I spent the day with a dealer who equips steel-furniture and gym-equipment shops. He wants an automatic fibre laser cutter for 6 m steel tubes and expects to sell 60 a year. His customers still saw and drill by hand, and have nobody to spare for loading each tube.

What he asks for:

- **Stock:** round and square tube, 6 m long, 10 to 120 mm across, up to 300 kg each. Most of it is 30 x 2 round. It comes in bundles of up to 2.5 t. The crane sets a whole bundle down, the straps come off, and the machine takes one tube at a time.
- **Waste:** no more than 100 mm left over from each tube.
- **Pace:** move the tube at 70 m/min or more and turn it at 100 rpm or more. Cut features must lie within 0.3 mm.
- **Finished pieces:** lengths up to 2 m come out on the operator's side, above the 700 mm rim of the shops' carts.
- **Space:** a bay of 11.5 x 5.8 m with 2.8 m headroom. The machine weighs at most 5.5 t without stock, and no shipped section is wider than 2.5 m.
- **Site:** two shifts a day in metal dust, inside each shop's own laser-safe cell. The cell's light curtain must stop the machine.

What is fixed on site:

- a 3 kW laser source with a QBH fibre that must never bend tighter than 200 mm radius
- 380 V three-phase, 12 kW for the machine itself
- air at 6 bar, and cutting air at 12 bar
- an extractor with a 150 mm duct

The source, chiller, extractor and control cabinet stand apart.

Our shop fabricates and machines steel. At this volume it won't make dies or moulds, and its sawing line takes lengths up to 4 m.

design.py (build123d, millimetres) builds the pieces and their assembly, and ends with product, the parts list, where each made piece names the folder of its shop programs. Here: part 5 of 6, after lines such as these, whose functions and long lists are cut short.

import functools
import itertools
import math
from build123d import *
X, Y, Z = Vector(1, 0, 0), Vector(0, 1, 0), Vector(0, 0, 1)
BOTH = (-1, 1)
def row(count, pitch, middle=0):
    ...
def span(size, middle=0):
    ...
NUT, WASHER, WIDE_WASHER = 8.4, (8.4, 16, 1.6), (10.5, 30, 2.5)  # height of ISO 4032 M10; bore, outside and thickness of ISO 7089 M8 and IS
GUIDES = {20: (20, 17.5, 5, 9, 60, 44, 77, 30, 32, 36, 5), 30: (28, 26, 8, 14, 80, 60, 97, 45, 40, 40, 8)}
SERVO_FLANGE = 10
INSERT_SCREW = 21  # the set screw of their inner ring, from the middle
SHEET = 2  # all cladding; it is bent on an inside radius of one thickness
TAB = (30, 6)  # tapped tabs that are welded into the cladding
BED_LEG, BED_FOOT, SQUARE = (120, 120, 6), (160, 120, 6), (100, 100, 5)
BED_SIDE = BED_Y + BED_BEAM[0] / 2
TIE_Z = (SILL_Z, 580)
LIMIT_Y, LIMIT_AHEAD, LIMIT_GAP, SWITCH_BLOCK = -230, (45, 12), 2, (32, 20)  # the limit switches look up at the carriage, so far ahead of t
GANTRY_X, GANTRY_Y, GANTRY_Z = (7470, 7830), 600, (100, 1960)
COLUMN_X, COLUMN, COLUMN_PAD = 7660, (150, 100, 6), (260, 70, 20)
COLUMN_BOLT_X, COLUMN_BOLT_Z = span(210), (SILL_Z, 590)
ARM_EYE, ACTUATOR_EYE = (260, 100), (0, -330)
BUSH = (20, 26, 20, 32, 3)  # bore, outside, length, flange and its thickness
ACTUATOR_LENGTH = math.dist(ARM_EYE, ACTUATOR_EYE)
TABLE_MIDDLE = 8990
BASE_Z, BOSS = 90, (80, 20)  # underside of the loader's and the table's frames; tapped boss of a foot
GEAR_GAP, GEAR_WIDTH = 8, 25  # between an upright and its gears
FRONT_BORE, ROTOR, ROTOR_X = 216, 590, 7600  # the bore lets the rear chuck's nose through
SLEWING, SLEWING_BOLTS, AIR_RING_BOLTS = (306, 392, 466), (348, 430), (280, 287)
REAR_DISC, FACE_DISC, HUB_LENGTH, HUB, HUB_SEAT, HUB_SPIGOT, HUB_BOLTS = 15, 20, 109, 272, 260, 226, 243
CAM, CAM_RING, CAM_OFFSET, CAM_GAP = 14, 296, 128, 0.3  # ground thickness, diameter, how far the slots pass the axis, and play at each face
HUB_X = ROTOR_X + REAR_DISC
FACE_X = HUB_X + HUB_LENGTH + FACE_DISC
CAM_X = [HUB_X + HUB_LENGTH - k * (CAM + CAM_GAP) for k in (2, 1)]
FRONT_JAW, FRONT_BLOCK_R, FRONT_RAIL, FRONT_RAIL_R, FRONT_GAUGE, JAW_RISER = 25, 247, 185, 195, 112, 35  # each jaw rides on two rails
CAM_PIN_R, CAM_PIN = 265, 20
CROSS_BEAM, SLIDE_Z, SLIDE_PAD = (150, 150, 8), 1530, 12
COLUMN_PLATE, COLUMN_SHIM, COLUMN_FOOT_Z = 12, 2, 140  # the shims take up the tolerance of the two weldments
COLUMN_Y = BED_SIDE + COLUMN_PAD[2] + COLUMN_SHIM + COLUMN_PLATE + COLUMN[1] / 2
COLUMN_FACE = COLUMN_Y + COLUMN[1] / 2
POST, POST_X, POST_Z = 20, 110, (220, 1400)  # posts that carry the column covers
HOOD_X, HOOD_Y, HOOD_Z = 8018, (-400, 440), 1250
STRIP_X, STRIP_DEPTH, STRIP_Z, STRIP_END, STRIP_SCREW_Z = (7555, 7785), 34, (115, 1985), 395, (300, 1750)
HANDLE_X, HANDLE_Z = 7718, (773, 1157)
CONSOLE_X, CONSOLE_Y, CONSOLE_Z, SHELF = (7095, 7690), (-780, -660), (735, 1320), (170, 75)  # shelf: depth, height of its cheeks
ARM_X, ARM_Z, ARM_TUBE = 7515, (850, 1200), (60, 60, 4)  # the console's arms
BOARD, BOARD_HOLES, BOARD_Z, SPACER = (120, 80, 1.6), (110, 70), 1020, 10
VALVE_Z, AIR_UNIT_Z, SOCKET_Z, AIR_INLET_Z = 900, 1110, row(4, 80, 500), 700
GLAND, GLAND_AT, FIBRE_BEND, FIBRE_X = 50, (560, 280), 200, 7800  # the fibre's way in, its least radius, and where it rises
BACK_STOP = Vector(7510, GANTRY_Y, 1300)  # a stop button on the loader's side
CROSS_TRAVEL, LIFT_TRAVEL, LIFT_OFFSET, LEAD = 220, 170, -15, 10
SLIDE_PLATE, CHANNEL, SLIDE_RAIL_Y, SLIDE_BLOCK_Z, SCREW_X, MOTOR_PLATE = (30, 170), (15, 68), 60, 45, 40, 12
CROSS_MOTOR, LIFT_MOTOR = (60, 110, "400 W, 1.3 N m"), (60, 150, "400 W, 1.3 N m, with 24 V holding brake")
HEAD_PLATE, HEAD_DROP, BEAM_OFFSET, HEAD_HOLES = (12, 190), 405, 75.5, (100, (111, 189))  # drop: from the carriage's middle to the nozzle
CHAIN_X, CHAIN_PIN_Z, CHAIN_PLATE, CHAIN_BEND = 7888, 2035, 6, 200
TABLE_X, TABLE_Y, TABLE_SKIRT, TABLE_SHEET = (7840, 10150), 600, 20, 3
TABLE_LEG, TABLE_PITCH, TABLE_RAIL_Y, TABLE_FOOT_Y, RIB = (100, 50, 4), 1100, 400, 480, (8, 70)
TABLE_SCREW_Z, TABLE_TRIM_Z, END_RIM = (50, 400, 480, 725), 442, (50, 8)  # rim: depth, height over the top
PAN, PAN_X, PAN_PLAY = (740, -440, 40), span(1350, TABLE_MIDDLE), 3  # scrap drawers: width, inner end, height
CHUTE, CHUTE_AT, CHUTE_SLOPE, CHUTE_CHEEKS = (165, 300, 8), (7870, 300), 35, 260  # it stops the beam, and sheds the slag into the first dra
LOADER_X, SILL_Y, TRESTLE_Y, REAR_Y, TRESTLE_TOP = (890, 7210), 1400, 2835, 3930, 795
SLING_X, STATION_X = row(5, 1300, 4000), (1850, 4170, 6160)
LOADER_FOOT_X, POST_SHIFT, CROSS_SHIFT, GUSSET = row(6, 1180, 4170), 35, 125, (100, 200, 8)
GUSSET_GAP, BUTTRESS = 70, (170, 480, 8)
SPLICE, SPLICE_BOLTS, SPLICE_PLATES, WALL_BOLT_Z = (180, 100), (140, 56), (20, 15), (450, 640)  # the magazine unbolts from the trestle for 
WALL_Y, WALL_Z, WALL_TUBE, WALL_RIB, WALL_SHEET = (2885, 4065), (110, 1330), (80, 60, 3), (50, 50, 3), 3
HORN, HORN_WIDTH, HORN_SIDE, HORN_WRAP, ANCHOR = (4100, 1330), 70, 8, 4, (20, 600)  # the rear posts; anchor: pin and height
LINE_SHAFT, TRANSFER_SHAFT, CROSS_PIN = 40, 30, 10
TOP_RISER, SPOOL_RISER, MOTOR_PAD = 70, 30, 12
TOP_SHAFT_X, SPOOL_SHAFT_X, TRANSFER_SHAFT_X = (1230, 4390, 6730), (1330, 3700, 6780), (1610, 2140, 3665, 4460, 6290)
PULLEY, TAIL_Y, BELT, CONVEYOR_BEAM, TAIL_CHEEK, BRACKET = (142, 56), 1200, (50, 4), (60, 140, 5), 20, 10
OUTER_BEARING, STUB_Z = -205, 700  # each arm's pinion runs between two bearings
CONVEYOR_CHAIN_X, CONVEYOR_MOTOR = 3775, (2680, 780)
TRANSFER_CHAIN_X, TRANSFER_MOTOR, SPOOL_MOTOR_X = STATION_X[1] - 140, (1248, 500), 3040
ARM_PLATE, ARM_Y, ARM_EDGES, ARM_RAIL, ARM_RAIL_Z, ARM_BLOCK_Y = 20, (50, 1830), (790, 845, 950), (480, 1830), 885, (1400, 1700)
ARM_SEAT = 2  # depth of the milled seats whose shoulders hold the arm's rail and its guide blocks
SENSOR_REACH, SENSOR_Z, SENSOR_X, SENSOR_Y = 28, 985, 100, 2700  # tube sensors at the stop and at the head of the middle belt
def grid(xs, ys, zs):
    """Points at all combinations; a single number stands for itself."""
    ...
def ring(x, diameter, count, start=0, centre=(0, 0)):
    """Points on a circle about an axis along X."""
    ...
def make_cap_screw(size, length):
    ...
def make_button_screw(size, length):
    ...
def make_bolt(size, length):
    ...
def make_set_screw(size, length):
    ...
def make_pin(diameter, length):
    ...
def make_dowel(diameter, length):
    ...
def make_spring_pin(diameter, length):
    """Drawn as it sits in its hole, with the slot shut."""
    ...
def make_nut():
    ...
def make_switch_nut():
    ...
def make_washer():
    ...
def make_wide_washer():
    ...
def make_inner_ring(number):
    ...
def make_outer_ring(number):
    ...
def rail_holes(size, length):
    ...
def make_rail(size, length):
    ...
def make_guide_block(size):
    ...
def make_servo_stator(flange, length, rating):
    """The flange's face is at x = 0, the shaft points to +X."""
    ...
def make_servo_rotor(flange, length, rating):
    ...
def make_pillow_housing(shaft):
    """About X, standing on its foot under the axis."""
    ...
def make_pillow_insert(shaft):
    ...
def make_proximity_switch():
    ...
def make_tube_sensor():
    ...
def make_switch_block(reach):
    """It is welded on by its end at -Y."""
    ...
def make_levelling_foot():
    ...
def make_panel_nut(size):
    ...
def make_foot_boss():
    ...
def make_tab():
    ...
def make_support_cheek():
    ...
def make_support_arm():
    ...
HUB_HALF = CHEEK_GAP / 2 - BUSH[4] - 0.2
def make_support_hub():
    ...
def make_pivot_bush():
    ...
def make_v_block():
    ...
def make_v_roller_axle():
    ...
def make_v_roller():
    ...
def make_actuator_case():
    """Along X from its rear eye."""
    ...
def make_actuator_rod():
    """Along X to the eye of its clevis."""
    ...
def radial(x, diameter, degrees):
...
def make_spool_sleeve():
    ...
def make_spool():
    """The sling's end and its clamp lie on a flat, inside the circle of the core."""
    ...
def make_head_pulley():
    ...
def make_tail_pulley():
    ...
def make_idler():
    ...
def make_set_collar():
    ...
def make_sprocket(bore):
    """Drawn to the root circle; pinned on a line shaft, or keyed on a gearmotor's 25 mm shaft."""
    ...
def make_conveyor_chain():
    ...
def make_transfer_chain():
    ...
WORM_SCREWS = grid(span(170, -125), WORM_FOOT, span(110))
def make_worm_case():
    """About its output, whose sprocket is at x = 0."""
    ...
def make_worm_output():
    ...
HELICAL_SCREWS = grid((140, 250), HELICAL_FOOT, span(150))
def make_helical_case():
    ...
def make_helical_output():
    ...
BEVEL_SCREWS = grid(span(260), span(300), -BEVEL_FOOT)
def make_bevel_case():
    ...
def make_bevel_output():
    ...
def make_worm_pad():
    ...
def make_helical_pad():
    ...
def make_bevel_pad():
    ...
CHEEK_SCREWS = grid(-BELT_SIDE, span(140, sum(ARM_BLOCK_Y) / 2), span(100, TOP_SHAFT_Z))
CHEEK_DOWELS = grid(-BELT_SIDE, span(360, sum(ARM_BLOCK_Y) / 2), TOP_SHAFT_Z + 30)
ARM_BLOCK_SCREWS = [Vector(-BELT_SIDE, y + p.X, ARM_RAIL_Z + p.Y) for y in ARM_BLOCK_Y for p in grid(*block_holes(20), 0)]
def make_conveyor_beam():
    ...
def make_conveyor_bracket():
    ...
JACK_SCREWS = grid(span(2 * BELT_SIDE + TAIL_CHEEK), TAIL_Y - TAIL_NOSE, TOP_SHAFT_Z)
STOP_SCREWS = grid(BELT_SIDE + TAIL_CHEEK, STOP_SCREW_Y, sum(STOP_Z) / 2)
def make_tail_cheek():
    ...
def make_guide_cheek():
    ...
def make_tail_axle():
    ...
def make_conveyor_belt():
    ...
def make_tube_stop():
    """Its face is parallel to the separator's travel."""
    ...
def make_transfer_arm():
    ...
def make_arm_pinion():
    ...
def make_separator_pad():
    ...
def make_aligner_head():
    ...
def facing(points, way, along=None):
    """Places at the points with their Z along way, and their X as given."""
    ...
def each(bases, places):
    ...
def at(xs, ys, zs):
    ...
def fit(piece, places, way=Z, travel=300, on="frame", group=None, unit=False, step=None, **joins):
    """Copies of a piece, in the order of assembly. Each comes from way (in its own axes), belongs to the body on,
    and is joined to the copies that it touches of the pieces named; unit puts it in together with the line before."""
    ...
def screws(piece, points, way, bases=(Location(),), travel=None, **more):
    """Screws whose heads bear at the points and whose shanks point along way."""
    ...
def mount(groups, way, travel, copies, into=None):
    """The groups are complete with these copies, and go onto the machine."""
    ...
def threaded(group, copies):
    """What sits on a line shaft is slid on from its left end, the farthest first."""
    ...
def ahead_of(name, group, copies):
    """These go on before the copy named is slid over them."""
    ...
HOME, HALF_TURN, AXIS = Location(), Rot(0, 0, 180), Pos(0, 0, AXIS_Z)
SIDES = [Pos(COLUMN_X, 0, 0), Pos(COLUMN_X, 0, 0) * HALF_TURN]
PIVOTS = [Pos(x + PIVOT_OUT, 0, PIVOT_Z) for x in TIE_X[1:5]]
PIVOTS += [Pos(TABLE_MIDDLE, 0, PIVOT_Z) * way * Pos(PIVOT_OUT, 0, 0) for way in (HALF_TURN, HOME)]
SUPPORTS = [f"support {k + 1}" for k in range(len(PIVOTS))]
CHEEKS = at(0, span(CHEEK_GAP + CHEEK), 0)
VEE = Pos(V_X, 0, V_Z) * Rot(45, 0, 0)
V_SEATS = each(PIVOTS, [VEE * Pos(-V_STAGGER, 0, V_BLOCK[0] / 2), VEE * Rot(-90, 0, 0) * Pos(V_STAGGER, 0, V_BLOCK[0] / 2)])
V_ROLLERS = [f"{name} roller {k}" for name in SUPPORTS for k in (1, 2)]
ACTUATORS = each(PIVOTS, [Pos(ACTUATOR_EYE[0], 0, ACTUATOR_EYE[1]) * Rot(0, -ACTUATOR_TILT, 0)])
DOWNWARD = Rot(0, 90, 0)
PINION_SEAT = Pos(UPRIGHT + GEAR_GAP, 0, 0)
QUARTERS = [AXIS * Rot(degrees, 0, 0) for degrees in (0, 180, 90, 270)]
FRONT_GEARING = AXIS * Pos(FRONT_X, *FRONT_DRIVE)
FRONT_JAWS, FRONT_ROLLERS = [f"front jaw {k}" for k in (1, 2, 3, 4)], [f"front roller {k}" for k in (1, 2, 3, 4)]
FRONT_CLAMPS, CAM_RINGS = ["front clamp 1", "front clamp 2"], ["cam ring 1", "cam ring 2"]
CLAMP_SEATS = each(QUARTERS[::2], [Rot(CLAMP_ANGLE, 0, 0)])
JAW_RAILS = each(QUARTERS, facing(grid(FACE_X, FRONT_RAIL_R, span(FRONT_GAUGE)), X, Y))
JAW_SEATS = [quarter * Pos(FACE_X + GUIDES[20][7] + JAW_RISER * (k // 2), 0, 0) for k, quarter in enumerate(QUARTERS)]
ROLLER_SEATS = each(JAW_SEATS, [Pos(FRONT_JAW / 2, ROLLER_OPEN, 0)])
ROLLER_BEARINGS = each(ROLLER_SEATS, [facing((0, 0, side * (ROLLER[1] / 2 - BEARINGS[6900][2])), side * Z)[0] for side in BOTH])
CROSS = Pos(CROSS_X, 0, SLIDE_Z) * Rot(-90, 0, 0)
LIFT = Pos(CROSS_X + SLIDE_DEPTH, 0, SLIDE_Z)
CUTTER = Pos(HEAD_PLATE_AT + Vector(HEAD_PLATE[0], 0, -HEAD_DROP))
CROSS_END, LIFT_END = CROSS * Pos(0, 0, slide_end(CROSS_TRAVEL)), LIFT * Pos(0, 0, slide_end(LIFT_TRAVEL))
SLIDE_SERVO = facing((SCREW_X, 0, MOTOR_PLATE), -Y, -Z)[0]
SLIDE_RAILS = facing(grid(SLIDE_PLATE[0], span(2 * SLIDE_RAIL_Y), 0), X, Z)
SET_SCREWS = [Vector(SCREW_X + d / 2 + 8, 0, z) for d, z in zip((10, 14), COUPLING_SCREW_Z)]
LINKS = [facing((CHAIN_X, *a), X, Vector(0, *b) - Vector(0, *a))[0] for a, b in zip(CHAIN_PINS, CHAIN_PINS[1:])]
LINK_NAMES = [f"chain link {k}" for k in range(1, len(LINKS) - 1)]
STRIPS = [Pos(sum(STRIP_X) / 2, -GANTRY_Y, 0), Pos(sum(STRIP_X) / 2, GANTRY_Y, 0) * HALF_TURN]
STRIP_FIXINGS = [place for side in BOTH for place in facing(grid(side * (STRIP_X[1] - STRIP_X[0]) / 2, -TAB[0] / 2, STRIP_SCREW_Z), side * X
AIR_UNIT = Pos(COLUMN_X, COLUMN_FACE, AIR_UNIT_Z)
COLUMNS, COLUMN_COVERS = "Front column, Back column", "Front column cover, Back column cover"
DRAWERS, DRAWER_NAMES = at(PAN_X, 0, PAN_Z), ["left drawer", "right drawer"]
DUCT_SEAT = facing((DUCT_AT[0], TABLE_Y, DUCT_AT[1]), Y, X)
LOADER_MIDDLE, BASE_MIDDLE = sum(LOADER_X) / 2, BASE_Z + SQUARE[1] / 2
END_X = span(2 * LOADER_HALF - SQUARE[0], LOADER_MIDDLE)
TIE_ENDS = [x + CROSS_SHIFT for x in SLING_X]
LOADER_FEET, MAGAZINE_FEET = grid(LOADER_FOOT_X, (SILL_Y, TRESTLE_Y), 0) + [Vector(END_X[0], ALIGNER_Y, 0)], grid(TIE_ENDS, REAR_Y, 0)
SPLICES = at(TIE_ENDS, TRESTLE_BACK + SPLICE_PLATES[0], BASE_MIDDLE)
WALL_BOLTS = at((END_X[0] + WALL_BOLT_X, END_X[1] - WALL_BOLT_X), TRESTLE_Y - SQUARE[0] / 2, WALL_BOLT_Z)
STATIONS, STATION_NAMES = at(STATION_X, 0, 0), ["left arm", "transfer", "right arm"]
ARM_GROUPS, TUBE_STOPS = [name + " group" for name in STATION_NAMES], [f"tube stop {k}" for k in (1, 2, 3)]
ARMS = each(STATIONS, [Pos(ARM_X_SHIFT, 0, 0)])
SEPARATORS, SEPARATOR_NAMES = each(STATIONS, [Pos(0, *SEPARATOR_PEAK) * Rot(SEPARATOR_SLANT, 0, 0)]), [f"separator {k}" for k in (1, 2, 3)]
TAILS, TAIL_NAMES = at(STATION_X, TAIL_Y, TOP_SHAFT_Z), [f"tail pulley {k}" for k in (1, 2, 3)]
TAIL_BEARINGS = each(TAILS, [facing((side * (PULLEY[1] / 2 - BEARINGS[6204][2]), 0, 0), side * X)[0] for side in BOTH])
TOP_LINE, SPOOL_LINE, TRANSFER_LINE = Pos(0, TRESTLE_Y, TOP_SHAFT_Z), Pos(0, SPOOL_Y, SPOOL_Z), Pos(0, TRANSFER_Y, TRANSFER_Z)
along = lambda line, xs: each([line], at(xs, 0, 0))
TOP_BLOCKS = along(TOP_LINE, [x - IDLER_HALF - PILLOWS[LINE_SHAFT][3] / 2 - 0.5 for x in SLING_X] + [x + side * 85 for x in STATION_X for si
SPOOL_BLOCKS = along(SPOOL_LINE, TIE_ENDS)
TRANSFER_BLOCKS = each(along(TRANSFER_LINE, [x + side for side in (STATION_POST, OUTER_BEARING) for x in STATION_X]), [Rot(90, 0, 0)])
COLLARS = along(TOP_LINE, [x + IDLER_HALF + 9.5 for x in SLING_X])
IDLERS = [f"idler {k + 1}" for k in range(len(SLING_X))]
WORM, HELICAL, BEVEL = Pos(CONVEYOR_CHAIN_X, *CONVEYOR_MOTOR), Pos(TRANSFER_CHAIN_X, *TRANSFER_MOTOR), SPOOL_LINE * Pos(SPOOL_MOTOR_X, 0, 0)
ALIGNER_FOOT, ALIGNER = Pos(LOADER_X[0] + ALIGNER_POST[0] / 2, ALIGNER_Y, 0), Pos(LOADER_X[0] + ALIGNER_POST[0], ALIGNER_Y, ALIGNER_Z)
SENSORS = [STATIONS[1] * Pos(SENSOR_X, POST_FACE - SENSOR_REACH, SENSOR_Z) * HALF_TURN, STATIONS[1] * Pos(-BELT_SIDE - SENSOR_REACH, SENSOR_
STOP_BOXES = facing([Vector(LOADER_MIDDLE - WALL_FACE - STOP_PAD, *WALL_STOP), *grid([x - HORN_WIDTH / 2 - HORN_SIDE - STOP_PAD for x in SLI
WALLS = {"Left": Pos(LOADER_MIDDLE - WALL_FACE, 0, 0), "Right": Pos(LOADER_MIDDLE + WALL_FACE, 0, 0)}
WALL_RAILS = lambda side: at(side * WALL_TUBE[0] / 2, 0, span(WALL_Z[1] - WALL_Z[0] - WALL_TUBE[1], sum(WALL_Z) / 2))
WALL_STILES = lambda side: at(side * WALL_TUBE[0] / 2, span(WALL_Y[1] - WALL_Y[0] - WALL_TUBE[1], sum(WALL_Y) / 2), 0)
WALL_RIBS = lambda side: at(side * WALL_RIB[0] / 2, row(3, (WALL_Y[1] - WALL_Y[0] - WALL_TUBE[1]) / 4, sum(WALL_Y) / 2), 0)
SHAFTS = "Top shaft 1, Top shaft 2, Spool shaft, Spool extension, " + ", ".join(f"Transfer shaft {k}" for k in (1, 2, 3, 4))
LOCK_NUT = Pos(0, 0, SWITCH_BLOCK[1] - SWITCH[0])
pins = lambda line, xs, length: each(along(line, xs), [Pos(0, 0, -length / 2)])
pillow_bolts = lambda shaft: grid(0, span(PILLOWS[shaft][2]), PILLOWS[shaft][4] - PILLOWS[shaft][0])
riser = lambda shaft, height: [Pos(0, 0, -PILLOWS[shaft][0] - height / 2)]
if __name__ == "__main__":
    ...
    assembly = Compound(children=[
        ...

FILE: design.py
        *screws(make_cap_screw(6, 16), [(GEAR_WIDTH + 3, 0, 0)], -X, [FRONT_GEARING * PINION_SEAT], on="front pinion"),  # Cap screw M6x16
        # Front chuck: rotor, cam rings and roller jaws
        *fit(make_rear_disc(), AXIS, on="front chuck", group="rotor"),  # Rear disc
        *fit(make_rotor_hub(), AXIS, X, on="front chuck", group="rotor"),  # Rotor hub
        *mount("rotor", X, 400, screws(make_cap_screw(8, 20), ring(ROTOR_X + 8.5, HUB_BOLTS, 8, 22.5), X, [AXIS], on="front chuck", group="rotor")),  # Cap screw M8x20
        *screws(make_cap_screw(8, 20), ring(HUB_X - 8.5, SLEWING_BOLTS[1], 12), -X, [AXIS], on="front chuck"),  # Cap screw M8x20
        *screws(make_cap_screw(5, 25), ring(HUB_X, AIR_RING_BOLTS[1], 4, 10), -X, [AXIS], on="front chuck"),  # Cap screw M5x25
        *fit(make_clamp_cylinder(), CLAMP_SEATS, X, on="front chuck"),  # Clamp cylinder
        *fit(make_clamp_rod(), CLAMP_SEATS, on=FRONT_CLAMPS, unit=True),  # Clamp rod
        *screws(make_cap_screw(6, 80), [p - X * 9 for p in CLAMP_SCREWS], -X, CLAMP_SEATS, on="front chuck"),  # Cap screw M6x80
        *fit(make_cam_ring(), [quarter * Pos(x, 0, 0) for quarter, x in zip(QUARTERS[::2], CAM_X)], X, on=CAM_RINGS, group=CAM_RINGS),  # Cam ring
        *mount(CAM_RINGS[0], X, 300, fit(make_dowel(CAM_PIN, 65), each(CLAMP_SEATS[:1], facing(CLAMP_PIN + X * (CAM_X[0] + CAM - 0.2), -X)), travel=30, on=CAM_RINGS[0], group=CAM_RINGS[0], press="Cam ring")),  # Dowel 20x65
        *mount(CAM_RINGS[1], X, 300, fit(make_dowel(CAM_PIN, 80), each(CLAMP_SEATS[1:], facing(CLAMP_PIN + X * (CAM_X[1] + CAM - 0.2), -X)), travel=30, on=CAM_RINGS[1], group=CAM_RINGS[1], press="Cam ring")),  # Dowel 20x80
        *fit(make_rotor_drum(), AXIS, X, on="front chuck"),  # Rotor drum
        *fit(make_face_disc(), AXIS, on="front chuck", group="face"),  # Face disc
        *fit(make_rail(20, FRONT_RAIL), JAW_RAILS, on="front chuck", group="face"),  # Rail 20 x 185
        *screws(make_cap_screw(5, 20), grid(rail_holes(20, FRONT_RAIL), 0, GUIDES[20][3]), -Z, JAW_RAILS, on="front chuck", group="face"),  # Cap screw M5x20
        *mount("face", X, 300, fit(make_guide_block(20), each(JAW_RAILS, [Pos(FRONT_BLOCK_R - FRONT_RAIL_R, 0, 0)]), X, 100, on=FRONT_JAWS, group="face")),  # Guide block 20
        *screws(make_cap_screw(8, 25), ring(FACE_X - 9, HUB_BOLTS, 8), -X, [AXIS], on="front chuck"),  # Cap screw M8x25
        *[copy for x, degrees in DRUM_SCREWS for point, way in [radial(x, ROTOR + 0.4 + 2 * SHEET, degrees)] for copy in screws(make_button_screw(4, 8), [point], way, [AXIS], on="front chuck")],  # Button screw M4x8
        *fit(make_jaw_riser(), each(JAW_SEATS[2:], at(-JAW_RISER / 2, 0, span(FRONT_GAUGE))), X, on=FRONT_JAWS[2:]),  # Jaw riser
        *fit(make_jaw_roller(), each(ROLLER_SEATS, [DOWNWARD]), on=FRONT_ROLLERS, group=FRONT_JAWS),  # Jaw roller
        *fit(make_outer_ring(6900), ROLLER_BEARINGS, travel=30, on=FRONT_ROLLERS, group=FRONT_JAWS, press="Jaw roller"),  # Bearing 6900 outer ring
        *fit(make_inner_ring(6900), ROLLER_BEARINGS, on=FRONT_JAWS, unit=True),  # Bearing 6900 inner ring
        *fit(make_front_jaw(), JAW_SEATS, Y, 100, on=FRONT_JAWS, group=FRONT_JAWS),  # Front jaw
        *mount(FRONT_JAWS, X, 200, fit(make_pin(10, 160), each(ROLLER_SEATS, [Pos(0, 0, -80)]), Z, 170, on=FRONT_JAWS, group=FRONT_JAWS, press="Front jaw, Bearing 6900 inner ring")),  # Pin 10x160
        *screws(make_cap_screw(5, 30), [p + X * FRONT_JAW for p in JAW_SCREWS], -X, JAW_SEATS[:2], on=FRONT_JAWS[:2]),  # Cap screw M5x30
        *screws(make_cap_screw(5, 65), [p + X * FRONT_JAW for p in JAW_SCREWS], -X, JAW_SEATS[2:], on=FRONT_JAWS[2:]),  # Cap screw M5x65
        *fit(make_dowel(CAM_PIN, 100), each(QUARTERS[:2], facing((CAM_X[0] + 2 * CAM_GAP, CAM_PIN_R, 0), X)), travel=150, on=FRONT_JAWS[:2], press="Front jaw"),  # Dowel 20x100
        *fit(make_dowel(CAM_PIN, 120), each(QUARTERS[2:], facing((CAM_X[1] + 2 * CAM_GAP, CAM_PIN_R, 0), X)), travel=150, on=FRONT_JAWS[2:], press="Front jaw"),  # Dowel 20x120
        # Gantry
        *fit(make_cross_beam(), Pos(COLUMN_X, 0, SLIDE_Z), group="gantry"),  # Cross beam
        *fit(make_front_column(), Pos(COLUMN_X, -COLUMN_Y, 0), -Z, group="gantry", weld="Cross beam"),  # Front column
        *fit(make_back_column(), Pos(COLUMN_X, COLUMN_Y, 0), -Z, group="gantry", weld="Cross beam"),  # Back column
        *fit(make_column_plate(), each(SIDES, at(0, BED_SIDE + COLUMN_PAD[2] + COLUMN_SHIM, COLUMN_BOLT_Z)), -Y, 100, group="gantry", weld=COLUMNS),  # Column plate
        *fit(make_slide_pad(), CROSS, X, group="gantry", weld="Cross beam"),  # Slide pad
        *fit(make_cover_post(), each(SIDES, facing(grid(span(POST_X), COLUMN_FACE, POST_Z), Y)), group="gantry", weld=COLUMNS),  # Cover post
        *fit(make_console_bracket(), at(ARM_X, -COLUMN_FACE, ARM_Z), -Y, group="gantry", weld=COLUMNS),  # Console bracket
        *fit(make_console_arm(), at(ARM_X, 0, ARM_Z), -Y, group="gantry", weld="Console bracket"),  # Console arm

        *mount("gantry", X, 400, fit(make_arm_flange(), at(ARM_X, CONSOLE_Y[1], ARM_Z), -Y, group="gantry", weld="Console arm")),  # Arm flange
        *fit(make_column_shim(), each(SIDES, at(0, BED_SIDE + COLUMN_PAD[2], COLUMN_BOLT_Z)), X),  # Column shim
        *screws(make_cap_screw(16, 30), grid(COLUMN_BOLT_X, COLUMN_Y - COLUMN[1] / 2, COLUMN_BOLT_Z), -Y, SIDES),  # Cap screw M16x30
        *fit(make_chuck_shield(), Pos(SHIELD_X, 0, 0), group="shield"),  # Chuck shield
        *mount("shield", X, 300, fit(make_spatter_guard(), Pos(SHIELD_X, 0, 0), X, group="shield", weld="Chuck shield")),  # Spatter guard
        *screws(make_button_screw(6, 10), grid(SHIELD_X + SHEET, span(2 * COLUMN_Y), SHIELD_SCREW_Z), -X),  # Button screw M6x10
        # Cross slide
        *fit(make_cross_plate(), CROSS, X),  # Cross plate
        *screws(make_cap_screw(8, 16), [p + X * 6 for p in PAD_SCREWS], -X, [CROSS]),  # Cap screw M8x16
        *fit(make_rail(20, rail_length(CROSS_TRAVEL)), each([CROSS], SLIDE_RAILS)),  # Rail 20 x 390
        *screws(make_cap_screw(5, 20), grid(rail_holes(20, rail_length(CROSS_TRAVEL)), 0, GUIDES[20][3]), -Z, each([CROSS], SLIDE_RAILS)),  # Cap screw M5x20
        *fit(make_guide_block(20), each(each([CROSS], SLIDE_RAILS), at(span(2 * SLIDE_BLOCK_Z), 0, 0)), X, 320, on="cross"),  # Guide block 20
        *fit(make_ball_screw(CROSS_TRAVEL), CROSS, X, on="cross screw"),  # Ball screw 220
        *fit(make_ball_nut(), CROSS, on="cross", unit=True),  # Ball nut
        *fit(make_fixed_support(), CROSS * Pos(0, 0, CROSS_TRAVEL / 2 + 45), unit=True),  # Fixed support
        *fit(make_floating_support(), CROSS * Pos(0, 0, -CROSS_TRAVEL / 2 - 65.1), unit=True),  # Floating support
        *fit(make_stop_ring(STOP_RING_LENGTHS[0]), CROSS * Pos(SCREW_X, 0, CROSS_TRAVEL / 2 + 45 - STOP_RING_LENGTHS[0]), unit=True),  # Stop ring 14.5
        *fit(make_stop_ring(STOP_RING_LENGTHS[1]), CROSS * Pos(SCREW_X, 0, -CROSS_TRAVEL / 2 - 45.1), unit=True),  # Stop ring 17.5
        *screws(make_cap_screw(5, 45), [p + X * 32 for p in support_screws(CROSS_TRAVEL)], -X, [CROSS]),  # Cap screw M5x45
        *fit(make_jaw_coupling(), CROSS_END * Pos(SCREW_X, 0, 0), travel=60, on="cross screw"),  # Jaw coupling
        *fit(make_motor_plate(), CROSS_END, travel=60),  # Motor plate
        *screws(make_cap_screw(6, 25), [p + Z * MOTOR_PLATE for p in MOTOR_PLATE_SCREWS], -Z, [CROSS_END]),  # Cap screw M6x25
        *fit(make_servo_stator(*CROSS_MOTOR), CROSS_END * SLIDE_SERVO, -X, 60),  # Servo 60 x 110 stator
        *fit(make_servo_rotor(*CROSS_MOTOR), CROSS_END * SLIDE_SERVO * Rot(-90, 0, 0), on="cross screw", unit=True),  # Servo 60 x 110 rotor
        *screws(make_cap_screw(4, 20), [p + Z * SERVO_FLANGE for p in MOTOR_SCREWS], -Z, [CROSS_END], travel=120),  # Cap screw M4x20
        *screws(make_set_screw(4, 8), SET_SCREWS, -X, [CROSS_END], on="cross screw"),  # Set screw M4x8
        *fit(make_proximity_switch(), CROSS_END * Pos(HOME_SWITCH - Z * HOME_REACH), travel=80),  # Proximity switch
        *fit(make_switch_nut(), CROSS_END * Pos(HOME_SWITCH + Z * MOTOR_PLATE), travel=40),  # Switch nut
        # Lift and head
        *fit(make_lift_plate(), LIFT, X, on="cross"),  # Lift plate
        *screws(make_cap_screw(5, 16), [p + X * SCREW_SEAT for p in CROSS_SCREWS], -X, [LIFT], travel=45, on="cross"),  # Cap screw M5x16
        *fit(make_rail(20, rail_length(LIFT_TRAVEL)), each([LIFT], SLIDE_RAILS), on="cross"),  # Rail 20 x 340
        *screws(make_cap_screw(5, 20), grid(rail_holes(20, rail_length(LIFT_TRAVEL)), 0, GUIDES[20][3]), -Z, each([LIFT], SLIDE_RAILS), on="cross"),  # Cap screw M5x20
        *fit(make_guide_block(20), each(each([LIFT], SLIDE_RAILS), at(span(2 * SLIDE_BLOCK_Z, LIFT_OFFSET), 0, 0)), X, 320, on="lift"),  # Guide block 20
        *fit(make_ball_screw(LIFT_TRAVEL), LIFT, X, on="lift screw"),  # Ball screw 170
        *fit(make_ball_nut(), LIFT * Pos(0, 0, LIFT_OFFSET), on="lift", unit=True),  # Ball nut
        *fit(make_fixed_support(), LIFT * Pos(0, 0, LIFT_TRAVEL / 2 + 45), on="cross", unit=True),  # Fixed support
        *fit(make_floating_support(), LIFT * Pos(0, 0, -LIFT_TRAVEL / 2 - 65.1), on="cross", unit=True),  # Floating support
        *fit(make_stop_ring(STOP_RING_LENGTHS[0]), LIFT * Pos(SCREW_X, 0, LIFT_TRAVEL / 2 + 45 - STOP_RING_LENGTHS[0]), on="cross", unit=True),  # Stop ring 14.5
        *fit(make_stop_ring(STOP_RING_LENGTHS[1]), LIFT * Pos(SCREW_X, 0, -LIFT_TRAVEL / 2 - 45.1), on="cross", unit=True),  # Stop ring 17.5
        *screws(make_cap_screw(5, 45), [p + X * 32 for p in support_screws(LIFT_TRAVEL)], -X, [LIFT], on="cross"),  # Cap screw M5x45
        *fit(make_jaw_coupling(), LIFT_END * Pos(SCREW_X, 0, 0), travel=60, on="lift screw"),  # Jaw coupling
        *fit(make_motor_plate(), LIFT_END, travel=60, on="cross"),  # Motor plate
        *screws(make_cap_screw(6, 25), [p + Z * MOTOR_PLATE for p in MOTOR_PLATE_SCREWS], -Z, [LIFT_END], on="cross"),  # Cap screw M6x25
        *fit(make_servo_stator(*LIFT_MOTOR), LIFT_END * SLIDE_SERVO, -X, 60, on="cross"),  # Servo 60 x 150 stator
        *fit(make_servo_rotor(*LIFT_MOTOR), LIFT_END * SLIDE_SERVO * Rot(-90, 0, 0), on="lift screw", unit=True),  # Servo 60 x 150 rotor
        *screws(make_cap_screw(4, 20), [p + Z * SERVO_FLANGE for p in MOTOR_SCREWS], -Z, [LIFT_END], travel=160, on="cross"),  # Cap screw M4x20
        *screws(make_set_screw(4, 8), SET_SCREWS, -X, [LIFT_END], on="lift screw"),  # Set screw M4x8
        *fit(make_proximity_switch(), LIFT_END * Pos(HOME_SWITCH - Z * HOME_REACH), travel=80, on="cross"),  # Proximity switch
        *fit(make_switch_nut(), LIFT_END * Pos(HOME_SWITCH + Z * MOTOR_PLATE), travel=40, on="cross"),  # Switch nut
        *fit(make_head_plate(), Pos(HEAD_PLATE_AT), X, on="lift"),  # Head plate
        *screws(make_cap_screw(5, 12), [Vector(HEAD_PLATE[0] - 7, p.Y, p.Z) for p in CARRIER_SCREWS], -X, [Pos(HEAD_PLATE_AT)], on="lift"),  # Cap screw M5x12
        *fit(make_cutting_head(), CUTTER, X, on="lift"),  # Cutting head
        *screws(make_cap_screw(6, 20), [p + X * 12 for p in HEAD_SCREWS], -X, [CUTTER], on="lift"),  # Cap screw M6x20
        *fit(make_nozzle(), CUTTER * Pos(BEAM_OFFSET, 0, 0), -Z, 25, on="lift"),  # Nozzle
        *fit(make_chain_bracket(), HOME, Y, 60, on="lift"),  # Chain bracket
        *screws(make_cap_screw(5, 16), [p + HEAD_PLATE_AT + Y * CHAIN_PLATE for p in BRACKET_SCREWS], -Y, on="lift"),  # Cap screw M5x16
        # Board, valves and cladding
        *fit(make_spacer(), facing(BOARD_SCREWS, -Y), travel=30),  # Spacer
        *fit(make_interface_board(), facing((COLUMN_X, -COLUMN_FACE - SPACER, BOARD_Z), -Y, X)),  # Interface board
        *screws(make_cap_screw(3, 6), [p - Y * (SPACER + BOARD[2]) for p in BOARD_SCREWS], Y),  # Cap screw M3x6
        *fit(make_valve_island(), Pos(COLUMN_X, COLUMN_FACE, VALVE_Z), Y),  # Valve island
        *screws(make_cap_screw(5, 25), [p + Y * 20 for p in VALVE_SCREWS], -Y),  # Cap screw M5x25
        *fit(make_air_unit(), AIR_UNIT, Y),  # Air unit
        *screws(make_button_screw(5, 10), [p + Y * 4 for p in AIR_UNIT_SCREWS], -Y),  # Button screw M5x10
        *fit(make_front_column_cover(), HOME, group="front cover"),  # Front column cover
        *fit(make_back_column_cover(), HOME, group="back cover"),  # Back column cover
        *fit(make_strip_rail(), each(STRIPS, at(span(STRIP_X[1] - STRIP_X[0] - 2 * SHEET - TAB[1]), -TAB[0] / 2, 0)), -Y, group=["front cover", "back cover"], weld=COLUMN_COVERS),  # Strip rail
        *mount("front cover", -Y, 300, fit(make_tab(), [Pos(p) for p in sorted(ROOF_SCREWS, key=lambda p: p.Y)], group=["front cover", "back cover"], weld=COLUMN_COVERS)),  # Tab
        *fit(make_socket(), facing(SOCKETS, -X), travel=60, group="back cover"),  # Socket
        *fit(make_air_inlet(), facing(AIR_INLET, -X), travel=60, group="back cover"),  # Air inlet
        *fit(make_panel_nut(32), facing([p + X * SHEET for p in (*SOCKETS, AIR_INLET)], X), travel=50, group="back cover"),  # Panel nut M32
        *fit(make_fibre_gland(), facing(FIBRE_INLET, -X), travel=40, group="back cover"),  # Fibre gland
        *fit(make_panel_nut(GLAND), facing(FIBRE_INLET + X * SHEET, X), travel=30, group="back cover"),  # Panel nut M50
        *fit(make_stop_button(), facing(BACK_STOP, Y), travel=60, group="back cover"),  # Stop button
        *mount("back cover", Y, 300, fit(make_panel_nut(22), facing(BACK_STOP - Y * SHEET, -Y), travel=60, group="back cover")),  # Panel nut M22
        *screws(make_button_screw(6, 10), grid(span(POST_X), GANTRY_Y, POST_Z), -Y, SIDES),  # Button screw M6x10
        *fit(make_roof(), HOME, group="hood"),  # Roof
        *fit(make_lintel(), HOME, -Z, group="hood", weld="Roof"),  # Lintel
        *fit(make_hood(), HOME, -Z, group="hood", weld="Roof"),  # Hood
        *fit(make_side_box(), HOME, -Z, group="hood", weld="Roof, Hood"),  # Side box
        *fit(make_side_box_back(), HOME, -X, group="hood", weld="Roof, Side box"),  # Side box back
        *fit(make_side_box_end(), HOME, Y, group="hood", weld="Roof, Side box"),  # Side box end
        *fit(make_chain_anchor(), HOME, group="hood", weld="Roof"),  # Chain anchor
        *fit(make_window_frame(), HOME, -X, 100, group="hood", weld="Hood"),  # Window frame
        *fit(make_window(), HOME, -X, 100, group="hood"),  # Window
        *mount("hood", Z, 800, screws(make_button_screw(5, 10), [p - X * 5 for p in WINDOW_SCREWS], X, group="hood")),  # Button screw M5x10
        *screws(make_button_screw(5, 8), [p + Z * SHEET for p in ROOF_SCREWS], -Z),  # Button screw M5x8
        *fit(make_end_link(), LINKS[0], X, 200),  # End link
        *[copy for place, name in zip(LINKS[1:], LINK_NAMES) for copy in fit(make_chain_link(), place, on=name, step={"in_place": "opened"})],  # Chain link
        *fit(make_end_link(), LINKS[-1], on="lift", step={"in_place": "opened"}),  # End link
        *[copy for points, body in zip(CHAIN_SCREWS, ("frame", "lift")) for copy in screws(make_button_screw(6, 10), [p + Y * CHAIN_PLATE for p in points], -Y, on=body)],  # Button screw M6x10
        *fit(make_front_strip(), STRIPS[0], group="front strip"),  # Front strip
        *fit(make_back_strip(), STRIPS[1], group="back strip"),  # Back strip
        *mount("back strip", Z, 2000, fit(make_strip_cap(), STRIPS, group=["front strip", "back strip"], weld="Front strip, Back strip")),  # Strip cap
        *fit(make_handle(), Pos(HANDLE_X, -GANTRY_Y - STRIP_DEPTH, 0), -Y, group="front strip"),  # Handle
        *mount("front strip", Z, 2000, screws(make_button_screw(6, 10), grid(HANDLE_X, SHEET - GANTRY_Y - STRIP_DEPTH, HANDLE_Z), -Y, group="front strip")),  # Button screw M6x10
        *fit(make_button_screw(5, 8), each(STRIPS, STRIP_FIXINGS), travel=20),  # Button screw M5x8
        # Console
        *fit(make_console_back(), HOME, -Y),  # Console back
        *screws(make_cap_screw(6, 12), [c + p for c in grid(ARM_X, CONSOLE_Y[1] - SHEET, ARM_Z) for p in ARM_SCREWS], Y),  # Cap screw M6x12
        *fit(make_console_front(), HOME, group="console"),  # Console front
        *fit(make_screen_frame(), HOME, Y, group="console", weld="Console front"),  # Screen frame
        *fit(make_console_side(), at((CONSOLE_X[0], CONSOLE_INSIDE[1]), 0, 0), group="console", weld="Console front"),  # Console side
        *fit(make_shelf_cheek(), at((CONSOLE_X[0], CONSOLE_INSIDE[1]), 0, 0), -Y, group="console", weld="Console front"),  # Shelf cheek
        *fit(make_tab(), facing(CONSOLE_BACK_SCREWS, Y, X), group="console", weld="Console front"),  # Tab
        *fit(make_tab(), facing(CONSOLE_FLOOR_SCREWS, -Z, X), group="console", weld="Console side"),  # Tab
        *fit(make_screen(), HOME, Y, group="console"),  # Screen
        *screws(make_button_screw(5, 10), [p + Y * 5 for p in SCREEN_SCREWS], -Y, travel=60, group="console"),  # Button screw M5x10
        *fit(make_push_button(), facing(BUTTONS[:-1], -Y), travel=60, group="console"),  # Push button
        *fit(make_stop_button(), facing(BUTTONS[-1], -Y), travel=60, group="console"),  # Stop button
        *mount("console", -Y, 300, fit(make_panel_nut(22), facing([p + Y * SHEET for p in BUTTONS], Y), travel=60, group="console")),  # Panel nut M22
        *screws(make_button_screw(5, 8), [p + Y * SHEET for p in CONSOLE_BACK_SCREWS], -Y),  # Button screw M5x8
        *screws(make_button_screw(5, 8), [p - Z * SHEET for p in CONSOLE_FLOOR_SCREWS], Z),  # Button screw M5x8
        # The outfeed table's frame
        *fit(make_table_bar(), at(PORTALS, 0, BASE_Z + SQUARE[1] / 2), group="table"),  # Table bar
        *fit(make_table_rail(), at(row(2, TABLE_PITCH, TABLE_MIDDLE), span(2 * TABLE_RAIL_Y), BASE_Z + TABLE_LEG[1] / 2), group="table", weld="Table bar"),  # Table rail
        *fit(make_table_front_leg(), at(PORTALS, -TABLE_INSIDE - TABLE_LEG[1] / 2, 0), -Y, group="table", weld="Table bar"),  # Table front leg
        *fit(make_table_back_leg(), each(at(PORTALS, TABLE_INSIDE + TABLE_LEG[1] / 2, 0), [HALF_TURN]), -Y, group="table", weld="Table bar"),  # Table back leg
        *fit(make_table_bar(), Pos(TABLE_MIDDLE, 0, TIE_Z[1]), X, group="table", weld="Table front leg, Table back leg"),  # Table bar
        *fit(make_table_rib(), at(PORTALS, 0, 0), group="table", weld="Table front leg, Table back leg"),  # Table rib
        *fit(make_support_cheek(), each(PIVOTS[4:], CHEEKS), X, group="table", weld="Table bar"),  # Support cheek
        *fit(make_chute_cheek(), at(0, span(CHUTE_CHEEKS), 0), travel=100, group="table", weld="Table bar"),  # Chute cheek
        *fit(make_chute(), Pos(CHUTE_AT[0], 0, CHUTE_AT[1]) * Rot(0, CHUTE_SLOPE, 0), travel=100, group="table", weld="Chute cheek"),  # Chute
        *fit(make_foot_boss(), at(PORTALS, span(2 * TABLE_FOOT_Y), BASE_Z), -Z, group="table", weld="Table bar"),  # Foot boss
        *mount("table", X, 300, fit(make_levelling_foot(), at(PORTALS, span(2 * TABLE_FOOT_Y), 0), -Z, 100, group="table")),  # Levelling foot
        # V supports
        *fit(make_actuator_case(), ACTUATORS, X, 800, on=[name + " actuator" for name in SUPPORTS]),  # Actuator case
        *fit(make_actuator_rod(), each(ACTUATORS, [Pos(ACTUATOR_LENGTH, 0, 0)]), on=[name + " rod" for name in SUPPORTS], unit=True),  # Actuator rod
        *fit(make_support_arm(), PIVOTS, on=SUPPORTS, group=SUPPORTS),  # Support arm
        *fit(make_support_hub(), each(PIVOTS, [Rot(0, 0, 90)]), X, on=SUPPORTS, group=SUPPORTS, weld="Support arm"),  # Support hub
        *fit(make_v_block(), each(PIVOTS, [VEE]), X, on=SUPPORTS, group=SUPPORTS, weld="Support arm"),  # V block
        *mount(SUPPORTS, Z, 900, fit(make_pivot_bush(), each(PIVOTS, facing((0, HUB_HALF, 0), Y) + facing((0, -HUB_HALF, 0), -Y)), travel=40, on=SUPPORTS, group=SUPPORTS, press="Support hub")),  # Pivot bush
        *fit(make_pin(BUSH[0], 100), each(PIVOTS, facing(grid(0, 50, (0, ACTUATOR_EYE[1])), -Y)), travel=110, press="Support cheek"),  # Pin 20x100
        *fit(make_pin(16, 40), each(PIVOTS, facing((ARM_EYE[0], 20, ARM_EYE[1]), -Y)), travel=60, on=SUPPORTS, press="Support arm"),  # Pin 16x40
        # The outfeed table's cladding
        *fit(make_left_table_panel(), Pos(0, -TABLE_FACE, 0), -Y),  # Left table panel
        *fit(make_right_table_panel(), Pos(0, -TABLE_FACE, 0), -Y),  # Right table panel
        *screws(make_button_screw(5, 8), grid(TABLE_SCREW_X[1:5], -TABLE_Y, TABLE_SCREW_Z), Y),  # Button screw M5x8
        *fit(make_table_trim(), Pos(TABLE_X[0], -TABLE_Y, TABLE_TRIM_Z), -Y, glue="Left table panel, Right table panel"),  # Table trim
        *fit(make_back_table_panel(), Pos(0, TABLE_FACE, 0) * HALF_TURN, group="back panel"),  # Back table panel
        *fit(make_duct_spigot(), DUCT_SEAT, travel=100, group="back panel"),  # Duct spigot
        *mount("back panel", Y, 300, screws(make_button_screw(5, 8), [p - Z * SHEET for p in DUCT_SCREWS], Z, DUCT_SEAT, group="back panel")),  # Button screw M5x8
        *screws(make_button_screw(5, 8), grid(TABLE_SCREW_X[::2], TABLE_Y, TABLE_SCREW_Z[::3]), -Y),  # Button screw M5x8
        *fit(make_table_top(), HOME, step={"path": [[0, 0, 250], [HOOD_X - TABLE_X[0] + 2, 0, 0], [0, 0, 400]]}),  # Table top
        *screws(make_button_screw(5, 8), grid(TABLE_SCREW_X[:-1], TABLE_FACE + TABLE_SHEET, TOP_SCREW_Z), -Y),  # Button screw M5x8
        *fit(make_v_roller_axle(), V_SEATS, travel=60, on=SUPPORTS),  # V roller axle
        *fit(make_v_roller(), V_SEATS, on=V_ROLLERS, unit=True),  # V roller
        *fit(make_table_end(), HOME, group="table end"),  # Table end
        *mount("table end", X, 200, fit(make_table_end_rim(), HOME, group="table end", weld="Table end")),  # Table end rim
        *[copy for side in BOTH for copy in screws(make_button_screw(5, 8), grid(TABLE_SCREW_X[-1], side * TABLE_Y, TABLE_SCREW_Z[::3]), -side * Y)],  # Button screw M5x8
        *fit(make_scrap_pan(), DRAWERS, on=DRAWER_NAMES, group=DRAWER_NAMES),  # Scrap pan
        *fit(make_handle(), each(DRAWERS, [facing((-sum(HANDLE_Z) / 2, TABLE_Y, PAN[2] / 2), X, Z)[0]]), -Y, 100, on=DRAWER_NAMES, group=DRAWER_NAMES),  # Handle
        *mount(DRAWER_NAMES, Y, 1100, screws(make_button_screw(6, 10), PAN_SCREWS, Y, DRAWERS, on=DRAWER_NAMES, group=DRAWER_NAMES)),  # Button screw M6x10
        # The loader's weldment
        *fit(make_loader_beam(), at(span(LOADER_HALF, LOADER_MIDDLE), TRESTLE_Y, BASE_MIDDLE), group="loader", weld="Loader beam"),  # Loader beam
        *fit(make_front_tie(), at([*END_X, *TIE_ENDS], 0, BASE_MIDDLE), group="loader", weld="Loader beam"),  # Front tie
        *fit(make_loader_beam(), at(span(LOADER_HALF, LOADER_MIDDLE), SILL_Y, BASE_MIDDLE), group="loader", weld="Loader beam, Front tie"),  # Loader beam
        *fit(make_splice_pad(), SPLICES, Y, group="loader", weld="Loader beam"),  # Splice pad
        *fit(make_aligner_tie(), Pos(END_X[0], 0, BASE_MIDDLE), group="loader", weld="Loader beam"),  # Aligner tie
        *fit(make_aligner_splice(), Pos(END_X[0], 0, BASE_MIDDLE + SQUARE[1]), group="loader", weld="Loader beam, Aligner tie"),  # Aligner splice
        *fit(make_trestle_post(), at([x + POST_SHIFT for x in SLING_X], TRESTLE_Y, 0), group="loader", weld="Loader beam"),  # Trestle post
        *fit(make_end_post(), [Pos(x, TRESTLE_Y, 0) * way for x, way in zip(END_X, (HOME, HALF_TURN))], group="loader", weld="Loader beam"),  # End post
        *fit(make_crush_tube(SQUARE[0]), WALL_BOLTS, -Y, 110, group="loader", weld="End post"),  # Crush tube 100
        *fit(make_loader_beam(), at(span(LOADER_HALF, LOADER_MIDDLE), TRESTLE_Y, TRESTLE_TOP - SQUARE[1] / 2), group="loader", weld="Loader beam, Trestle post, End post"),  # Loader beam
        *fit(make_buttress(), at([x + 2 * POST_SHIFT for x in SLING_X], TRESTLE_BACK, 0), Y, group="loader", weld="Trestle post"),  # Buttress
        *fit(make_station_post(), each(STATIONS, [Pos(STATION_POST, SILL_Y, 0)]), group="loader", weld="Loader beam"),  # Station post
        *fit(make_bearing_stub(), each(STATIONS, [Pos(0, SILL_Y, STUB_Z)]), -X, 100, group="loader", weld="Station post"),  # Bearing stub
        *fit(make_aligner_post(), ALIGNER_FOOT, group="loader", weld="Aligner tie"),  # Aligner post
        *fit(make_gusset(), each(STATIONS, each(at(STATION_POST, span(GUSSET_GAP, SILL_Y), BASE_TOP), [HOME, HALF_TURN])), X, 100, group="loader", weld="Loader beam, Station post"),  # Gusset
        *fit(make_gusset(), each(at(END_X, TRESTLE_Y, BASE_TOP), [Rot(0, 0, -90)]), X, 100, group="loader", weld="Front tie, End post"),  # Gusset
        *fit(make_gusset(), ALIGNER_FOOT * Pos(0, 0, BASE_TOP) * Rot(0, 0, 90), Z, 300, group="loader", weld="Aligner tie, Aligner post"),  # Gusset
        *fit(make_conveyor_beam(), each(STATIONS, [Pos(0, 0, TOP_SHAFT_Z)]), group="loader", weld="Station post"),  # Conveyor beam
        *fit(make_conveyor_bracket(), STATIONS, group="loader", weld="Conveyor beam, Loader beam"),  # Conveyor bracket
        *fit(make_tail_cheek(), STATIONS, group="loader", weld="Conveyor beam, Station post"),  # Tail cheek
        *fit(make_separator_pad(), SEPARATORS, X, 100, group="loader", weld="Station post"),  # Separator pad
        *fit(make_aligner_head(), ALIGNER, X, group="loader", weld="Aligner post"),  # Aligner head
        *fit(make_riser(LINE_SHAFT, TOP_RISER), each(TOP_BLOCKS, riser(LINE_SHAFT, TOP_RISER)), group="loader", weld="Loader beam"),  # Riser 40 x 70
        *fit(make_riser(LINE_SHAFT, SPOOL_RISER), each(SPOOL_BLOCKS, riser(LINE_SHAFT, SPOOL_RISER)), group="loader", weld="Front tie"),  # Riser 40 x 30
        *fit(make_riser(TRANSFER_SHAFT, MOTOR_PAD), each(TRANSFER_BLOCKS, riser(TRANSFER_SHAFT, MOTOR_PAD)), group="loader", weld="Station post, Bearing stub"),  # Riser 30 x 12
        *fit(make_switch_block(SENSOR_REACH), each(SENSORS, [LOCK_NUT * Pos(0, 0, -SWITCH_BLOCK[1] / 2)]), Y, 100, group="loader", weld="Station post, Conveyor beam"),  # Switch block 28
        *fit(make_worm_pad(), WORM, -Y, 100, group="loader", weld="Loader beam"),  # Worm pad
        *fit(make_helical_pad(), HELICAL, -Y, group="loader", weld="Station post"),  # Helical pad
        *fit(make_bevel_pad(), BEVEL, group="loader", weld="Front tie"),  # Bevel pad
        *fit(make_foot_boss(), [Pos(p + Z * BASE_Z) for p in LOADER_FEET], -Z, group="loader", weld="Loader beam, Aligner tie"),  # Foot boss
        *mount("loader", Y, 600, fit(make_levelling_foot(), [Pos(p) for p in LOADER_FEET], -Z, 100, group="loader")),  # Levelling foot
        # The magazine's weldment, bolted on behind
        *fit(make_loader_rear_beam(), at(span(WALL_FACE - WALL_SHEET, LOADER_MIDDLE), REAR_Y, BASE_MIDDLE), group="magazine", weld="Loader rear beam"),  # Loader rear beam
        *fit(make_rear_tie(), at(TIE_ENDS, 0, BASE_MIDDLE), group="magazine", weld="Loader rear beam"),  # Rear tie

        *fit(make_splice_flange(), SPLICES, -Y, group="magazine", weld="Rear tie"),  # Splice flange
        *fit(make_horn_side(), each(at(SLING_X, 0, 0), at(span(HORN_WIDTH + HORN_SIDE), 0, 0)), group="magazine", weld="Loader rear beam"),  # Horn side
        *fit(make_horn_wrap(), at(SLING_X, 0, 0), Y, group="magazine", weld="Horn side"),  # Horn wrap
        *fit(make_wall_sheet("Left"), WALLS["Left"] * Pos(WALL_SHEET / 2, 0, 0), group="magazine", weld="Loader rear beam"),  # Left wall sheet
        *fit(make_wall_rail("Left"), each([WALLS["Left"]], WALL_RAILS(-1)), -X, group="magazine", weld="Left wall sheet"),  # Left wall rail
        *fit(make_bolted_stile("Left"), WALLS["Left"] * WALL_STILES(-1)[0], -X, group="magazine", weld="Left wall sheet, Left wall rail"),  # Left bolted stile
        *fit(make_wall_stile("Left"), WALLS["Left"] * WALL_STILES(-1)[1], -X, group="magazine", weld="Left wall sheet, Left wall rail"),  # Left wall stile
        *fit(make_wall_rib(), each([WALLS["Left"]], WALL_RIBS(-1)), -X, group="magazine", weld="Left wall sheet, Left wall rail"),  # Wall rib
        *fit(make_wall_sheet("Right"), WALLS["Right"] * Pos(-WALL_SHEET / 2, 0, 0), group="magazine", weld="Loader rear beam"),  # Right wall sheet
        *fit(make_wall_rail("Right"), each([WALLS["Right"]], WALL_RAILS(1)), X, group="magazine", weld="Right wall sheet"),  # Right wall rail
        *fit(make_bolted_stile("Right"), WALLS["Right"] * WALL_STILES(1)[0], X, group="magazine", weld="Right wall sheet, Right wall rail"),  # Right bolted stile
        *fit(make_wall_stile("Right"), WALLS["Right"] * WALL_STILES(1)[1], X, group="magazine", weld="Right wall sheet, Right wall rail"),  # Right wall stile
        *fit(make_wall_rib(), each([WALLS["Right"]], WALL_RIBS(1)), X, group="magazine", weld="Right wall sheet, Right wall rail"),  # Wall rib
        *fit(make_crush_tube(WALL_TUBE[1]), each(WALL_BOLTS, [Pos(0, SQUARE[0], 0)]), -Y, 70, group="magazine", weld="Left bolted stile, Right bolted stile"),  # Crush tube 60
        *fit(make_stop_pad(), STOP_BOXES, travel=100, group="magazine", weld="Left wall sheet, Horn side"),  # Stop pad
        *fit(make_foot_boss(), [Pos(p + Z * BASE_Z) for p in MAGAZINE_FEET], -Z, group="magazine", weld="Loader rear beam"),  # Foot boss
        *mount("magazine", Y, 300, fit(make_levelling_foot(), [Pos(p) for p in MAGAZINE_FEET], -Z, 100, group="magazine")),  # Levelling foot
        *screws(make_bolt(12, 30), [p + Y * SPLICE_PLATES[1] for p in SPLICE_SCREWS], -Y, SPLICES),  # Bolt M12x30
        *fit(make_wide_washer(), each(WALL_BOLTS, facing((0, 0, 0), -Y) + facing((0, SQUARE[0] + WALL_TUBE[1], 0), Y)), travel=30),  # Wide washer M10
        *screws(make_bolt(10, 180), [(0, -WIDE_WASHER[2], 0)], Y, WALL_BOLTS),  # Bolt M10x180
        *fit(make_nut(), each(WALL_BOLTS, facing((0, SQUARE[0] + WALL_TUBE[1] + WIDE_WASHER[2], 0), Y)), travel=30),  # Nut M10
        *fit(make_stop_box(), STOP_BOXES, travel=100),  # Stop box
        *screws(make_button_screw(5, 10), [p + Z * 4 for p in STOP_BOX_SCREWS], -Z, STOP_BOXES),  # Button screw M5x10
        *fit(make_tube_sensor(), each(SENSORS, facing((0, 0, 0), -Z)), travel=70),  # Tube sensor
        *fit(make_switch_nut(), each(SENSORS, [LOCK_NUT]), travel=50),  # Switch nut
        # Spool shaft
        *fit(make_spool_shaft(), SPOOL_LINE, on="spools", group="spool line"),  # Spool shaft
        *fit(make_spool_extension(), SPOOL_LINE, on="spools", group="spool line"),  # Spool extension
        *fit(make_spool_sleeve(), along(SPOOL_LINE, SPOOL_SHAFT_X[1]), on="spools", group="spool line"),  # Spool sleeve
        *fit(make_spool(), along(SPOOL_LINE, SLING_X), on="spools", group="spool line"),  # Spool
        *fit(make_bevel_case(), BEVEL, group="spool line"),  # Bevel case
        *fit(make_bevel_output(), BEVEL, on="spools", unit=True),  # Bevel output
        *fit(make_pillow_housing(LINE_SHAFT), SPOOL_BLOCKS, group="spool line"),  # Pillow block 40 housing
        *threaded("spool line", fit(make_pillow_insert(LINE_SHAFT), SPOOL_BLOCKS, on="spools", unit=True)),  # Pillow block 40 insert
        *ahead_of("Bevel case-1", "spool line", fit(make_spool_key(), BEVEL, travel=30, on="spools", group="spool line", press="Spool shaft")),  # Spool key
        *mount("spool line", Z, 200, fit(make_spring_pin(CROSS_PIN, 70), pins(SPOOL_LINE, SPOOL_PINS, 70), travel=120, on="spools", group="spool line", press=SHAFTS)),  # Spring pin 10x70
        *screws(make_bolt(12, 40), pillow_bolts(LINE_SHAFT), -Z, SPOOL_BLOCKS),  # Bolt M12x40
        *screws(make_bolt(12, 40), [p + Z * 20 for p in BEVEL_SCREWS], -Z, [BEVEL], travel=350),  # Bolt M12x40
        *screws(make_set_screw(8, 8), [(INSERT_SCREW, 0, LINE_SHAFT / 2 + 8)], -Z, SPOOL_BLOCKS, on="spools"),  # Set screw M8x8
        # Top shaft and conveyors
        *fit(make_top_shaft(2), TOP_LINE, on="conveyors", group="top line"),  # Top shaft 2
        *fit(make_top_shaft(1), TOP_LINE, on="conveyors", group="top line"),  # Top shaft 1
        *fit(make_sleeve(LINE_SHAFT), along(TOP_LINE, TOP_SHAFT_X[1]), on="conveyors", group="top line"),  # Sleeve 40
        *fit(make_head_pulley(), along(TOP_LINE, STATION_X), on="conveyors", group="top line"),  # Head pulley
        *fit(make_sprocket(LINE_SHAFT), along(TOP_LINE, CONVEYOR_CHAIN_X), on="conveyors", group="top line"),  # Sprocket 40
        *fit(make_idler(), along(TOP_LINE, SLING_X), on=IDLERS, group="top line"),  # Idler
        *fit(make_set_collar(), COLLARS, on="conveyors", group="top line"),  # Set collar
        *fit(make_pillow_housing(LINE_SHAFT), TOP_BLOCKS, group="top line"),  # Pillow block 40 housing
        *threaded("top line", fit(make_pillow_insert(LINE_SHAFT), TOP_BLOCKS, on="conveyors", unit=True)),  # Pillow block 40 insert
        *fit(make_spring_pin(CROSS_PIN, 70), pins(TOP_LINE, TOP_PINS[:-1] + sleeve_pins(TOP_SHAFT_X), 70), travel=120, on="conveyors", group="top line", press=SHAFTS),  # Spring pin 10x70
        *mount("top line", Z, 600, fit(make_spring_pin(CROSS_PIN, 60), pins(TOP_LINE, TOP_PINS[-1:], 60), travel=120, on="conveyors", group="top line", press=SHAFTS)),  # Spring pin 10x60
        *screws(make_bolt(12, 40), pillow_bolts(LINE_SHAFT), -Z, TOP_BLOCKS),  # Bolt M12x40
        *screws(make_set_screw(8, 8), [(INSERT_SCREW, 0, LINE_SHAFT / 2 + 8)], -Z, TOP_BLOCKS, on="conveyors"),  # Set screw M8x8
        *screws(make_set_screw(8, 12), [(0, 0, LINE_SHAFT / 2 + 12)], -Z, COLLARS, on="conveyors"),  # Set screw M8x12
        *fit(make_worm_case(), WORM, -Y),  # Worm case
        *fit(make_worm_output(), WORM, on="conveyor motor", unit=True),  # Worm output
        *screws(make_bolt(10, 25), [p - Y * 14 for p in WORM_SCREWS], Y, [WORM], travel=200),  # Bolt M10x25
        *fit(make_helical_case(), HELICAL, -Y),  # Helical case
        *fit(make_helical_output(), HELICAL, on="transfer motor", unit=True),  # Helical output
        *screws(make_bolt(10, 25), [p - Y * 14 for p in HELICAL_SCREWS], Y, [HELICAL]),  # Bolt M10x25
        *fit(make_sprocket(25), WORM, X, 60, on="conveyor motor"),  # Sprocket 25
        *fit(make_sprocket(25), HELICAL, -X, 60, on="transfer motor"),  # Sprocket 25
        *screws(make_set_screw(8, 16), [(20 + HUB_PIN, 0, 28.5)], -Z, [WORM, HELICAL], on=["conveyor motor", "transfer motor"]),  # Set screw M8x16
        *fit(make_conveyor_chain(), Pos(CONVEYOR_CHAIN_X, 0, 0), step={"in_place": "threaded"}),  # Conveyor chain
        *fit(make_guide_cheek(), STATIONS, group=STATION_NAMES),  # Guide cheek
        *fit(make_guide_block(20), each(ARMS, facing(grid(ARM_PLATE / 2 - ARM_SEAT, ARM_BLOCK_Y, ARM_RAIL_Z), X, Y)), -Z, 60, group=STATION_NAMES),  # Guide block 20
        *mount(STATION_NAMES, -X, 80, screws(make_cap_screw(5, 16), [p - X * 8 for p in ARM_BLOCK_SCREWS], -X, STATIONS, group=STATION_NAMES)),  # Cap screw M5x16
        *screws(make_cap_screw(8, 25), [p - X * TAIL_CHEEK for p in CHEEK_SCREWS], X, STATIONS),  # Cap screw M8x25
        *fit(make_dowel(10, 32), each(STATIONS, facing([p + X * (32 - TAIL_CHEEK) for p in CHEEK_DOWELS], -X)), travel=60, press="Guide cheek, Conveyor beam"),  # Dowel 10x32
        *fit(make_tail_pulley(), TAILS, on=TAIL_NAMES, group=TAIL_NAMES),  # Tail pulley
        *fit(make_outer_ring(6204), TAIL_BEARINGS, travel=30, on=TAIL_NAMES, group=TAIL_NAMES, press="Tail pulley"),  # Bearing 6204 outer ring
        *mount(TAIL_NAMES, -Y, 300, fit(make_inner_ring(6204), TAIL_BEARINGS, unit=True)),  # Bearing 6204 inner ring
        *fit(make_tail_axle(), TAILS, X, 110, press="Bearing 6204 inner ring"),  # Tail axle
        *screws(make_bolt(6, 100), JACK_SCREWS, Y, STATIONS),  # Bolt M6x100
        *fit(make_conveyor_belt(), STATIONS, step={"in_place": "threaded"}),  # Conveyor belt
        *fit(make_tube_stop(), STATIONS, Z, 150, on=TUBE_STOPS),  # Tube stop
        *fit(make_washer(), each(STATIONS, facing([p + X * BRACKET for p in STOP_SCREWS], X)), travel=20),  # Washer M8
        *screws(make_cap_screw(8, 25), [p + X * (BRACKET + WASHER[2]) for p in STOP_SCREWS], -X, STATIONS),  # Cap screw M8x25
        # Transfer shaft and arms
        *fit(make_transfer_shaft(4), TRANSFER_LINE, on="transfer shaft", group="transfer line"),  # Transfer shaft 4
        *fit(make_transfer_shaft(3), TRANSFER_LINE, on="transfer shaft", group="transfer line"),  # Transfer shaft 3
        *fit(make_transfer_shaft(2), TRANSFER_LINE, on="transfer shaft", group="transfer line"),  # Transfer shaft 2
        *fit(make_transfer_shaft(1), TRANSFER_LINE, on="transfer shaft", group="transfer line"),  # Transfer shaft 1
        *fit(make_sleeve(TRANSFER_SHAFT), along(TRANSFER_LINE, TRANSFER_SHAFT_X[1:-1]), on="transfer shaft", group="transfer line"),  # Sleeve 30
        *fit(make_arm_pinion(), along(TRANSFER_LINE, [x + ARM_X_SHIFT for x in STATION_X]), on="transfer shaft", group="transfer line"),  # Arm pinion
        *fit(make_sprocket(TRANSFER_SHAFT), along(TRANSFER_LINE, TRANSFER_CHAIN_X), on="transfer shaft", group="transfer line"),  # Sprocket 30
        *fit(make_pillow_housing(TRANSFER_SHAFT), TRANSFER_BLOCKS, group="transfer line"),  # Pillow block 30 housing
        *threaded("transfer line", fit(make_pillow_insert(TRANSFER_SHAFT), TRANSFER_BLOCKS, on="transfer shaft", unit=True)),  # Pillow block 30 insert
        *fit(make_spring_pin(CROSS_PIN, 60), pins(TRANSFER_LINE, TRANSFER_PINS, 60), travel=120, on="transfer shaft", group="transfer line", press=SHAFTS),  # Spring pin 10x60
        *mount("transfer line", -Y, 300, fit(make_spring_pin(CROSS_PIN, 50), pins(TRANSFER_LINE, sleeve_pins(TRANSFER_SHAFT_X), 50), travel=120, on="transfer shaft", group="transfer line", press=SHAFTS)),  # Spring pin 10x50
        *screws(make_bolt(12, 25), pillow_bolts(TRANSFER_SHAFT), -Z, TRANSFER_BLOCKS),  # Bolt M12x25
        *screws(make_set_screw(8, 8), [(INSERT_SCREW, 0, TRANSFER_SHAFT / 2 + 8)], -Z, TRANSFER_BLOCKS, on="transfer shaft"),  # Set screw M8x8
        *fit(make_transfer_chain(), Pos(TRANSFER_CHAIN_X, 0, 0), step={"in_place": "threaded"}),  # Transfer chain
        *fit(make_transfer_arm(), ARMS, on=STATION_NAMES, group=ARM_GROUPS),  # Transfer arm
